**Kick-off memo: insert holder slide for the twin-cutter rough boring head**

Shops that open out cored, flame-cut and drilled holes in steel use our boring head, which carries two opposed cutting edges. They need a replaceable slide that holds one insert and sets its radius. We expect to sell 1,500 a year as spares. It is a mid-priced wear item: accuracy matters, and so does cost.

**Use**
- Bores from 68 to 82 mm.
- ISO 1832 CCMT 1204 insert, 90° approach, edge on the head's centre plane.
- Turning the setting key 30° changes the bore by no more than 0.1 mm. The same size 20 six-lobe key (ISO 10664) fits everything we supply.
- A fresh insert repeats within 0.05 mm on radius.
- Forces at the edge: 2,000 N tangential, 800 N feed, 400 N radial. Safety factor 2.
- Up to 3,000 rpm, in coolant and hot chips.
- Mass under 120 g, screws included.
- The slide's own metal stays 1 mm or more from the bore wall.
- The edge leads the clamp screw heads by at least 1.5 mm.
- Chips need room in front of both edges.

**The existing head (per slide, which stays on its own side of the centre plane)**
- Flat seat with two M6 ISO 4762 screws, class 12.9, 15 Nm, on hardened washers 12 x 3. They stand 17.66 mm from the centre plane, one 14 mm outboard of the axis and one 6 mm past it.
- Groove 13 mm deep, its guiding flank 10.66 mm from the centre plane.
- A fixed wall, 0.5 to 2.5 mm past the axis, slotted for a 4 mm shank. Behind it is a recess for a collar 9 mm across and 4 mm long, centred 5.41 mm from the centre plane and 6 mm below the seat. A key reaches it from the far end.

Processes and suppliers are open.

**Design reasoning**

Sizes are in mm. I measure from the slide's long flat side, its outer end and the sole of its guide; the seat is 12 above that sole.

**What the cut and the head demand**

1. **Travel.** Bores 68 to 82 need 7 mm of radial movement. The clamp screws are 20 apart, so two slots in line can each be 17 long and leave 3 of metal between them. With M6 screws in 7.5 wide slots that gives 9.5 of working travel, bores of about 66 to 85, and 0.75 spare at each end.

2. **Height.** Above the seat come the plate, a 3 mm washer and a 6 mm screw head. With a 7.2 plate the heads end 16.2 above the seat. I put the edge at 18.1, so it leads by 1.9.

3. **Load cases.** The tangential force acts high on the outer end, so it both bends and twists whatever carries the insert. The feed force presses towards the seat. The radial force pushes the slide inward.

**Holding the insert out in front of the clamps**

4. **One piece, with a raised post.** A separate post screwed to the plate would be easier to cut. But its joint would carry 2,000 N x 10.9 = 22 Nm on a foot about 10 deep, in metal that the pocket already cuts into. It would also add a joint to the setting error. The post is therefore solid with the plate.

5. **Post shape.** It is 10 thick inboard and reaches further back behind the insert. A hollow in its back makes room for the outer clamp washer, and R1.5 blends its root. Its top falls back 10° behind the cutting edge, and its outer face leans out 8° to support the insert.

6. **Weakest section.** This is at the insert screw's hole, where I count only the solid inboard of it, about 15 x 9.
   - Bending: 2,000 x 6.4 / (15 x 9² / 6) = 63 MPa.
   - Twist: 2,000 x 20.3 / (0.235 x 15 x 9²) = 142 MPa, with the lever taken from the edge to the middle of that solid.
   - Combined: about 250 MPa.

7. **Steel.** The clamps decide this. 15 Nm gives 15 / (0.2 x 0.006) = 12.5 kN a screw. Over the chamfered slot a 12 mm washer bears on only about 24 mm², so it presses with 520 MPa. Plain carbon steel would dent. Wear steel at 450 HB yields at roughly 1,100 MPa, and it also protects the pocket.

**Making a fresh insert land in the same place**

8. **Pocket.** The floor is 4.6 deep, so the 4.76 insert stands 0.16 proud and its top lies in the head's centre plane. Two walls at 80° lean 6° against the insert's 7° flanks, so they touch high, just under a 0.6 deep rebate that spares the unused edges. A 0.3 undercut clears the lower edges, and a 5 mm round relief clears the corner.

9. **Pull-in.** The M5 hole sits 0.09 nearer each wall than the insert's own hole. The 60° screw head therefore draws the insert into the corner as it presses it down.

**Setting the bore and keeping it**

10. **Friction clamping.** Serrations would hold harder, but the head's seat is flat, and a 1 mm pitch would step the bore by 2 mm. The flat seat holds 2 x 12.5 kN x 0.1 = 2.5 kN against 400 N of radial force.

11. **Drive.** A screw that only pushes would need a return spring. A screw whose head sits in the head's recess drives both ways, so I use that. Coarse M4 x 0.7 moves the bore 0.117 in 30° and misses the target; M4 x 0.5 moves it 0.083.

12. **Guide.** A tenon 30 long, 12 high and 10.5 wide bears on the groove's flank and takes the tangential force. The slots are loose on their screws, so only this flank guides. A relief between flank and seat removes the corner that would otherwise foul the head and the grinding wheel.

13. **Thread length.** The tenon's thread is 8 long, with a 5 mm clearance hole behind it. The 18 mm shank keeps 5.25 engaged at bore 85 and 4.5 at the slot's end.

**Staying inside the bore**

14. **Outline.** The outer end is an R31 arc and the tail corner R17.5. A cutout in the tail opens chip room in front of the opposite insert at small bores. The straight top edge has a 40° bevel.

**Making 1,500 a year**

- **Slide body:** sawn from bar sold hardened, then milled. A forging would still need nearly every face cut, so its die is hard to justify. Hardening after milling could move the 0.09 hole offset. Inside corners keep cutter radii, and the threads are short because they are cut in hard steel.
- **Seat, guide flank and flat side:** ground. The pocket and its screw hole are then milled in one clamping on the seat and guide flank.
- **Finish:** tumbled and thinly nickel plated, about 5 micrometres, so that threads and pocket keep their sizes.
- **Adjusting screw:** 42CrMo4, turned, socket broached, hardened and blackened.
- **Bought:** insert screw M5 x 11, class 12.9, 60° head, size 20 socket. The insert, clamp screws and washers are not supplied.

**Assembly**

1. Wash the body; gauge pocket, seat and threads.
2. Oil the adjusting screw and run it into the tenon from the tail.
3. Put anti-seize on the insert screw and start it in the pocket floor.
4. Oil the slide and pack it. The user wipes the seat dry before fitting.

**Check against the brief**

- Bores 68 to 82: met, about 66 to 85.
- Insert, approach and centre height: met by the pocket's geometry.
- Existing head: met, except at the outer washer. With the flat side 0.16 from the centre plane, slots, flank and adjusting screw lie at 17.66, 10.66 and 5.41. The tenon clears the groove's bottom by 1 and the fixed wall by 0.75 at bore 66. But at the smallest bores the outer washer's rim just reaches the foot of the post's root fillet, and by its play on the screw it can ride up on it. The root radius must shrink or the post's back move forward.
- 0.1 mm in 30°: met, 0.083. The last move must be outward, because nothing takes up the backlash.
- One key: met, size 20 in both screws.
- Repeat within 0.05: not met from one insert to another. Class M, the third letter of CCMT, allows ±0.08 on the inscribed circle. That moves the edge 0.08 / tan 40° = 0.095 either way, so two inserts can differ by 0.19 on radius. How closely the same insert reseats is to be tested.
  - Before release, the buyer must agree that users gauge the edge and reset it after each change, at some cost in machine time.
- Safety factor 2: met by calculation for both tipping cases and the adjusting screw; post and washer bearing are still open, and the sixth case is to be tested.
  - Post: 1,100 / 250 = 4.4 against yield. Fatigue in interrupted cuts, with the notches of the threaded hole and pocket foot, must be worked out before release.
  - Washer bearing: 1,100 / 520 = 2.1, but not shown surely: the 0.2 in the clamp force is assumed, and 0.15 would give 1.6. Narrower slots would add bearing area.
  - Slide tipping: 2,000 x 24 = 48 Nm, against 25 kN x 9 = 225 Nm from the clamps.
  - Insert tipping: 2,000 x 1.9 = 3.8 Nm, against about 4 kN x 5.5 = 22 Nm from its screw.
  - Adjusting screw: 400 N on a 9 mm² core is 44 MPa, against a yield of roughly 900.
  - Slide turning on its seat at large bores: to be tested, because it depends on how far out the head's groove backs the flank.
- 3,000 rpm: met. At bore 85 the pull is 0.1 kg x 0.018 m x 314² = 180 N, against 2.5 kN of friction.
- Under 120 g: met, about 100 g (12 cm³ x 7.85 g, plus 5 g of screws).
- 1 mm from the wall: met, 1.6 at the post's upper outer edge at bore 66.
- Edge leads by 1.5: met, 1.9.
- Chip room and resistance to coolant and hot chips: to be tested.
- Cost: not costed.

**Trade-offs I accept**

- The insert overhangs its floor by up to 1.3 at the outer side.
- The M5 thread is closed all round for only about 6.7 from the floor; the clamped screw reaches 6.2. A longer screw must not be fitted.
- The pocket is part of the body, so a dented pocket scraps the slide.

design.py (build123d, millimetres) builds the pieces and their assembly, and ends with product, the parts list, where each made piece names the folder of its shop programs. Its other words: bodies: what moves as one, the first standing still; joints: a tree, each at 0 in the pose drawn; stops: copies that meet at the end of a range; order: each copy with the way it comes from, and how far; show: about six seconds of the product at work; stands: false if it is held, hung or bolted down; mounted: what a wall, door or bench holds; comes_out: pulls right out; part_of: the larger machine; yearly: how many are made in a year; spec: the ratings, loads, sizes and flows of such a product.

FILE: design.py
"""Insert holder slide for a twin-cutter rough boring head, bores 66 to 85."""
from math import cos, radians, sin, sqrt, tan

from build123d import *


# Slide body: the long flat side is y = 0, the outer end x = 0, the tenon's sole z = 0
SEAT_Z, PLATE_Z, POST_Z = 12, 19.2, 29.9
WIDTH = 26.5
OUTER_R, OUTER_Y = 31, -2  # the outer end is a relief arc, struck off the head's axis: it falls away from the bore
OUTER_X = sqrt(OUTER_R**2 - OUTER_Y**2)
FLARE = 8  # above the plate it leans out, to back the insert
TAIL_R, TAIL_X = 17.5, 38.4
CUTOUT_X, CUTOUT_Y, CUTOUT_R = 51, 12, 4  # chip room for the opposite insert
BEVEL_W, BEVEL_ANGLE, BEVEL_SKEW = 5.5, 40, 6  # its width at the tail, its slope, its angle in plan

POST_X, POST_W, NOSE_R = 26, 10, 10
HOLLOW_X, HOLLOW_R, HOLLOW_ANGLE = 11.2, 5.5, 60  # clears the washer of the outer clamp screw
LOBE_L, LOBE_R = 8.8, 2
LOBE = Vector(HOLLOW_X, POST_W) + Vector(LOBE_L, 0).rotate(Axis.Z, 180 - HOLLOW_ANGLE)
TOP_SLOPE, ROOT_R = 10, 1.5

TRAVEL = 9.5  # radial; twice that on the bore
SLOT_W, SLOT_CHAMFER = 7.5, 0.3
CLAMP_D = 6  # the head's two ISO 4762 M6 screws, class 12.9, 15 Nm, on hardened washers 12 x 3
OVERTRAVEL = (SLOT_W - CLAMP_D) / 2  # past each end of the range, until the slots meet the clamp screws
SLOT_X, SLOT_Y, SLOT_PITCH = 31, 17.5, 20
SLOTS = [(SLOT_X + side * SLOT_PITCH / 2, SLOT_Y) for side in (-1, 1)]

TENON_L, TENON_CHAMFER, STEP_R = 30, 2, 0.5
TENON_W = 10.5  # the guide flank and its chamfer
RELIEF_R, RELIEF_DEPTH = 1, 0.5  # grinding relief: it takes the corner out, and goes into flank and seat alike
RELIEF_END = Vector(TENON_L + RELIEF_R, TENON_W + RELIEF_R - RELIEF_DEPTH, SEAT_Z - RELIEF_R + RELIEF_DEPTH)

# Pocket for an ISO 1832 CCMT 1204 insert: 80 degree rhombus, 7 degree flanks, 90 degree approach
INSERT_IC, INSERT_T, INSERT_CORNER, INSERT_FLANK = 12.7, 4.76, 80, 7
POCKET_DEPTH, WALL_LEAN = 4.6, 6  # the walls lean a degree less than the flanks, and bear just under the rebate
AXIS_Y = POCKET_DEPTH - INSERT_T  # the head's axis lies in the plane of the insert's top: the edge cuts on centre
REBATE, REBATE_H = 0.1, 0.6  # keeps the walls off the spare cutting edges and their wear land
UNDERCUT, UNDERCUT_H = 0.3, 1  # keeps the cutter's corner radius off the insert's lower edges
UNDERCUT_INSET = POCKET_DEPTH * tan(radians(WALL_LEAN)) - UNDERCUT
HOLE_X, HOLE_Z = 4.8, 23.7
HOLE_OFFSET = 0.09  # toward each wall, so that the screw draws the insert in
WALL_GAP = INSERT_IC / 2 - (REBATE_H - AXIS_Y) * tan(radians(INSERT_FLANK)) + REBATE_H * tan(radians(WALL_LEAN)) - HOLE_OFFSET
CORNER_X, CORNER_Z = HOLE_X + WALL_GAP / tan(radians(INSERT_CORNER / 2)), HOLE_Z - WALL_GAP
EAR_D, EAR_BACK = 5, 2  # corner relief: on the bisector, back from the corner
EAR_DEPTH = POCKET_DEPTH + 0.4  # below the floor, clear of the insert's rear corner
EAR_X = CORNER_X - EAR_BACK * cos(radians(INSERT_CORNER / 2))
EAR_Z = CORNER_Z + EAR_BACK * sin(radians(INSERT_CORNER / 2))

# Sockets of both screws: ISO 10664 size 20
LOBES_A, LOBES_B, TIP_R = 3.95, 2.85, 0.4  # across the tips, across the flutes, the tips' radius
SOCKET_DEPTH, PILOT_DEPTH, DRILL_POINT = 2, 2.8, 140  # with room for the broach's chips

# Insert screw, bought: M5 x 0.8 x 11, 60 degree head
INS_D, INS_PITCH, INS_HEAD_D, INS_RIM, INS_CONE = 5, 0.8, 7, 1.5, 60
INS_NECK_D, INS_EDGE = 4, 0.2
INS_L, INS_THREAD_L, INS_TIP = 11, 6.5, 0.5  # clamped, its tip stays where the hole is closed all round
INS_TAP_DEPTH = 8  # from the floor to the tap's tip; only the plain core hole runs on, out at the back
INS_PROUD = 0.4  # run in loosely, as it is delivered

# Adjusting screw: its head lies between the two walls of a recess in the boring head, and so drives both ways
ADJ_D, ADJ_HEAD_D, ADJ_HEAD_L, ADJ_EDGE = 4, 9, 4, 0.2
ADJ_PITCH = 0.5  # M4 fine: a turn changes the bore by 1 mm
ADJ_L, ADJ_TIP, ADJ_RUNOUT, ADJ_ROOT_R = 18, 0.5, 1, 0.25
ADJ_Y, ADJ_Z, ADJ_GAP = TENON_W / 2, SEAT_Z / 2, 4.75  # the gap lies between the screw's head and the tenon
RECESS_WALL = 2  # the forked wall of that recess, which stands in the gap
GAP_MIN = RECESS_WALL + OVERTRAVEL  # at the smallest bore
ADJ_THREAD_L, ADJ_CLEAR_D = 8, 5  # the tenon's short through thread, and the clearance hole behind it

OVER = 6  # how far the rough form stands past the outline
BEVEL = Plane(Pos(CUTOUT_X, BEVEL_W, PLATE_Z) * Rot(Z=BEVEL_SKEW) * Rot(X=BEVEL_ANGLE))
TOP = Plane(Pos(0, 0, POST_Z) * Rot(X=-TOP_SLOPE))
POCKET = Plane((CORNER_X, 0, CORNER_Z), x_dir=(-1, 0, 0), z_dir=(0, 1, 0))


def point_length(d):
    return d / 2 / tan(radians(DRILL_POINT / 2))


def plate_plan():
    """The plate seen from above, before its outer end is rounded."""
    with BuildSketch() as plan:
        with Locations((-OVER, 0)):
            Rectangle(TAIL_X + TAIL_R + OVER, WIDTH, align=Align.MIN)
        fillet(plan.vertices().group_by(Axis.X)[-1].sort_by(Axis.Y)[-1], TAIL_R)
        with Locations((CUTOUT_X, CUTOUT_Y)):
            RectangleRounded(WIDTH, WIDTH, CUTOUT_R, align=(Align.MIN, Align.MAX), mode=Mode.SUBTRACT)
    return plan.sketch


def post_plan():
    """The post seen from above: nose, back, hollow and lobe."""
    end = LOBE + Vector(2 * OVER, 0).rotate(Axis.Z, 270 - HOLLOW_ANGLE)
    with BuildSketch() as plan:
        with BuildLine():
            corners = (POST_X, -OVER), (POST_X, POST_W), (HOLLOW_X, POST_W), LOBE, end, (end.X, -OVER)
            FilletPolyline(*corners, radius=(0, NOSE_R, HOLLOW_R, LOBE_R, 0, 0), close=True)
        make_face()
    return plan.sketch


def pocket_plan(inset):
    """The insert's room, from the corner where its two walls meet, set in from both."""
    side = Vector(2 * INSERT_IC, 0)
    wall = side.rotate(Axis.Z, INSERT_CORNER)
    with BuildSketch() as plan:
        with Locations((inset / tan(radians(INSERT_CORNER / 2)), inset)):
            Polygon((0, 0), side, side + wall, wall, align=None)
    return plan.sketch


def pocket_room():
    """The leaning walls, with the rebate at their top and the undercut at their foot."""
    with BuildPart() as room:
        extrude(pocket_plan(0), POCKET_DEPTH, taper=WALL_LEAN)
        extrude(pocket_plan(-REBATE), REBATE_H)
        extrude(Pos(Z=POCKET_DEPTH) * pocket_plan(UNDERCUT_INSET), -UNDERCUT_H)
    return room.part


def six_lobes():
    """The socket's outline: six round tips, joined by hollow arcs."""
    a, b = LOBES_A / 2 - TIP_R, LOBES_B / 2
    flute_r = (a * a + b * b - sqrt(3) * a * b - TIP_R**2) / (2 * TIP_R - 2 * b + sqrt(3) * a)
    tip, flute = Vector(a, 0), Vector(b + flute_r, 0).rotate(Axis.Z, 30)
    meet = tip + (flute - tip).normalized() * TIP_R
    before = Vector(meet.X, -meet.Y)
    with BuildSketch() as lobes:
        with BuildLine():
            for angle in range(0, 360, 60):
                ThreePointArc(*(p.rotate(Axis.Z, angle) for p in (before, Vector(LOBES_A / 2, 0), meet)))
                RadiusArc(meet.rotate(Axis.Z, angle), before.rotate(Axis.Z, angle + 60), flute_r)
        make_face()
    return lobes.sketch


def make_slide_body():
    with BuildPart() as body:
        # plate with its bevel, and the post blended into both
        with Locations((-2 * OVER, -OVER)):
            Box(TAIL_X + TAIL_R + 3 * OVER, WIDTH + 2 * OVER, PLATE_Z, align=Align.MIN)
        split(bisect_by=BEVEL, keep=Keep.BOTTOM)
        extrude(post_plan(), POST_Z + OVER, dir=(0, 0, 1))
        root = [e for e in body.edges(Select.NEW) if e.center().X > 0 and e.center().Y > -OVER + 1]
        fillet(root, ROOT_R)
        split(bisect_by=TOP, keep=Keep.BOTTOM)
        # outline, and the outer end with its flare
        extrude(plate_plan(), POST_Z + OVER, mode=Mode.INTERSECT)
        with BuildSketch(Plane.XZ.shift_origin((OUTER_X, 0, 0)).offset(-OUTER_Y)):
            rise = POST_Z + OVER - PLATE_Z
            flare_r = OUTER_R + rise * tan(radians(FLARE))
            Polygon((0, 0), (OUTER_R, 0), (OUTER_R, PLATE_Z), (flare_r, PLATE_Z + rise), (0, PLATE_Z + rise), align=None)
        revolve(axis=Axis((OUTER_X, OUTER_Y, 0), (0, 0, 1)), revolution_arc=180, mode=Mode.INTERSECT)
        # seat, tenon and the relief between them
        with BuildSketch(Plane.XZ):
            with Locations((TENON_L, SEAT_Z)):
                RectangleRounded(TENON_L, 2 * SEAT_Z, STEP_R, align=(Align.MIN, Align.MAX))
        extrude(amount=-WIDTH, mode=Mode.SUBTRACT)
        with Locations((0, TENON_W, SEAT_Z)):
            Box(2 * TENON_L, WIDTH, SEAT_Z, align=(Align.MIN, Align.MIN, Align.MAX), mode=Mode.SUBTRACT)
        with BuildSketch(Plane(RELIEF_END)):
            SlotCenterPoint((-TENON_L, 0), (0, 0), 2 * RELIEF_R)
            split(bisect_by=Plane.XZ)
        revolve(axis=Axis(RELIEF_END, (1, 0, 0)), mode=Mode.SUBTRACT)
        with BuildSketch(Plane.YZ):
            with Locations((0, 0), (TENON_W, 0)):
                RegularPolygon(TENON_CHAMFER, 4)
        extrude(amount=TENON_L, mode=Mode.SUBTRACT)
        # clamping slots
        with BuildSketch(Plane.XY.offset(PLATE_Z)):
            with Locations(SLOTS):
                SlotCenterToCenter(TRAVEL, SLOT_W)
        extrude(amount=SEAT_Z - PLATE_Z, mode=Mode.SUBTRACT)
        deck = body.faces().filter_by(Plane.XY).sort_by(Axis.Z)[-1]
        chamfer([e for w in deck.inner_wires() for e in w.edges()], SLOT_CHAMFER)
        # insert pocket, corner relief and M5 hole
        add(POCKET * pocket_room(), mode=Mode.SUBTRACT)
        with Locations(Plane.XZ):
            with Locations((EAR_X, EAR_Z)):
                Hole(EAR_D / 2, EAR_DEPTH)
            with Locations((HOLE_X, HOLE_Z)):
                CounterBoreHole((INS_D - INS_PITCH) / 2, INS_D / 2, POCKET_DEPTH + INS_TAP_DEPTH)
        # M4 hole for the adjusting screw, cleared from the outer end
        with Locations(Plane((0, ADJ_Y, ADJ_Z), z_dir=(-1, 0, 0))):
            CounterBoreHole(ADJ_D / 2, ADJ_CLEAR_D / 2, TENON_L - ADJ_THREAD_L, TENON_L)
    return body.part


def screw(profile):
    """A screw from its (radius, z) outline; the head's top is z = 0, the shank points to -z."""
    with BuildPart() as part:
        with BuildSketch(Plane.XZ):
            Polygon(*profile, (0, 0), align=None)
        revolve(axis=Axis.Z)
        extrude(six_lobes(), SOCKET_DEPTH, dir=(0, 0, -1), mode=Mode.SUBTRACT)
        with BuildSketch(Plane.XZ):
            Polygon((0, -SOCKET_DEPTH), (LOBES_B / 2, -SOCKET_DEPTH), (LOBES_B / 2, -PILOT_DEPTH),
                    (0, -PILOT_DEPTH - point_length(LOBES_B)), align=None)
        revolve(axis=Axis.Z, mode=Mode.SUBTRACT)
    return part.part


def cone_depth(d):
    """How far under the insert screw's top its cone is d across."""
    return INS_RIM + (INS_HEAD_D - d) / 2 / tan(radians(INS_CONE / 2))


def make_insert_screw():
    r, neck, head, start = INS_D / 2, INS_NECK_D / 2, INS_HEAD_D / 2, INS_THREAD_L - INS_L
    return screw([(0, -INS_L), (r - INS_TIP, -INS_L), (r, INS_TIP - INS_L), (r, start - r + neck), (neck, start),
                  (neck, -cone_depth(INS_NECK_D)), (head, -INS_RIM), (head, -INS_EDGE), (head - INS_EDGE, 0)])


def make_adjusting_screw():
    r, head, under, tip = ADJ_D / 2, ADJ_HEAD_D / 2, -ADJ_HEAD_L, -ADJ_HEAD_L - ADJ_L
    with BuildPart() as part:
        add(screw([(0, tip), (r - ADJ_TIP, tip), (r, tip + ADJ_TIP), (r, under),
                   (head - ADJ_EDGE, under), (head, under + ADJ_EDGE), (head, -ADJ_EDGE), (head - ADJ_EDGE, 0)]))
        fillet(part.edges().filter_by(GeomType.CIRCLE).filter_by(lambda e: abs(e.radius - r) < 0.01).sort_by(Axis.Z)[-1], ADJ_ROOT_R)
    return part.part


INS_AT = (HOLE_X, -INS_PROUD, HOLE_Z)
ADJ_AT = (TENON_L + ADJ_GAP + ADJ_HEAD_L, ADJ_Y, ADJ_Z)

if __name__ == "__main__":
    assembly = Compound(children=[
        Location((0, 0, 0)) * make_slide_body(),  # Slide body-1
        Location(INS_AT, (90, 0, 0)) * make_insert_screw(),  # Insert screw-1
        Location(ADJ_AT, (0, 90, 90)) * make_adjusting_screw(),  # Adjusting screw-1
    ])

BODY_STEEL = "wear steel 450 HB"
SCREW_STEEL = "alloy steel 42CrMo4"
# Turns of the adjusting screw: to its thread's end (only off the boring head), at bores 66 and 85, and off its thread
ADJ_IN, ADJ_MIN, ADJ_MAX, ADJ_OUT = (360 * (gap - ADJ_GAP) / ADJ_PITCH for gap in (ADJ_RUNOUT, GAP_MIN, GAP_MIN + TRAVEL, ADJ_L))
INS_IN = -360 * (POCKET_DEPTH + INS_PROUD - cone_depth(INS_D)) / INS_PITCH
INS_OUT = 360 * (INS_L - INS_PROUD - POCKET_DEPTH) / INS_PITCH


def thread(male, d, pitch, start, end):
    return {"male": male, "d": d, "pitch": pitch, "from": start, "to": end}


product = {
    "name": "Boring head insert holder slide",
    "yearly": 1500,
    "part_of": "twin-cutter rough boring head",
    "stands": False,
    "mounted": ["Slide body-1"],
    "pieces": {
        "Slide body": {"folder": "slide_body", "material": BODY_STEEL, "finish": "nickel", "threads": [
            thread(False, INS_D, INS_PITCH, [HOLE_X, POCKET_DEPTH, HOLE_Z], [HOLE_X, POCKET_DEPTH + INS_TAP_DEPTH, HOLE_Z]),
            thread(False, ADJ_D, ADJ_PITCH, [TENON_L, ADJ_Y, ADJ_Z], [TENON_L - ADJ_THREAD_L, ADJ_Y, ADJ_Z])]},
        "Insert screw": {"bought": "insert screw M5 x 11, 6g, 60 degree head, T20, class 12.9", "material": SCREW_STEEL,
                         "finish": "blackened steel", "grams": 1.8, "threads": [
            thread(True, INS_D, INS_PITCH, [0, 0, INS_THREAD_L - INS_L], [0, 0, -INS_L])]},
        "Adjusting screw": {"folder": "adjusting_screw", "material": SCREW_STEEL, "finish": "blackened steel", "threads": [
            thread(True, ADJ_D, ADJ_PITCH, [0, 0, -ADJ_HEAD_L - ADJ_RUNOUT], [0, 0, -ADJ_HEAD_L - ADJ_L])]},
    },
    "bodies": {"slide": ["Slide body-1"], "insert screw": ["Insert screw-1"], "adjusting screw": ["Adjusting screw-1"]},
    "joints": [
        {"name": "adjust", "type": "screw", "on": "slide", "moves": "adjusting screw", "at": ADJ_AT, "axis": [1, 0, 0],
         "pitch": ADJ_PITCH, "range": [ADJ_IN, ADJ_OUT], "comes_out": True},
        {"name": "clamp insert", "type": "screw", "on": "slide", "moves": "insert screw", "at": INS_AT, "axis": [0, -1, 0],
         "pitch": INS_PITCH, "range": [INS_IN, INS_OUT], "comes_out": True},
    ],
    "stops": [
        # with an insert fitted the cone seats in it, over a turn sooner; this stop is the empty pocket's
        {"joint": "clamp insert", "at": INS_IN, "between": ["Insert screw-1", "Slide body-1"]},
    ],
    "order": [
        {"put": ["Slide body-1"]},
        {"put": ["Adjusting screw-1"], "from": [1, 0, 0], "travel": 40},
        {"put": ["Insert screw-1"], "from": [0, -1, 0], "travel": 15},
    ],
    "show": [
        {"move": {"clamp insert": 1440}, "seconds": 1.2},
        {"move": {"clamp insert": -360 * (INS_PROUD + AXIS_Y) / INS_PITCH}, "seconds": 1.2},
        {"move": {"adjust": ADJ_MIN}, "seconds": 1.2},
        {"move": {"adjust": ADJ_MAX}, "seconds": 2},
        {"move": {"adjust": 0, "clamp insert": 0}, "seconds": 1},
    ],
    "spec": {
        "size": [56.4, 27, 30],
        "grams": 100,
        "mates": [["Slide body-1", "insert pocket for CCMT 1204"]],
        # the slide's 9.5 mm, in degrees of the screw
        "work": [{"drive": "adjust", "by": "hand", "out": "adjust", "travel": ADJ_MAX - ADJ_MIN}],
        "loads": [
            {"on": "Slide body-1", "newtons": 2000, "way": [0, 1, 0], "at": [-0.7, POCKET_DEPTH, 29]},  # cutting force, on the seat's corner
            {"on": "Slide body-1", "newtons": 800, "way": [0, 0, -1], "at": [4, 1, CORNER_Z]},  # feed force
            {"on": "Adjusting screw-1", "newtons": 400, "way": [-1, 0, 0], "at": ADJ_AT},  # radial force
            {"joint": "clamp insert", "newton_metres": 5},  # tightening torque
            {"joint": "adjust", "newton_metres": 4},  # a hand's full force on the driver
        ],
    },
}
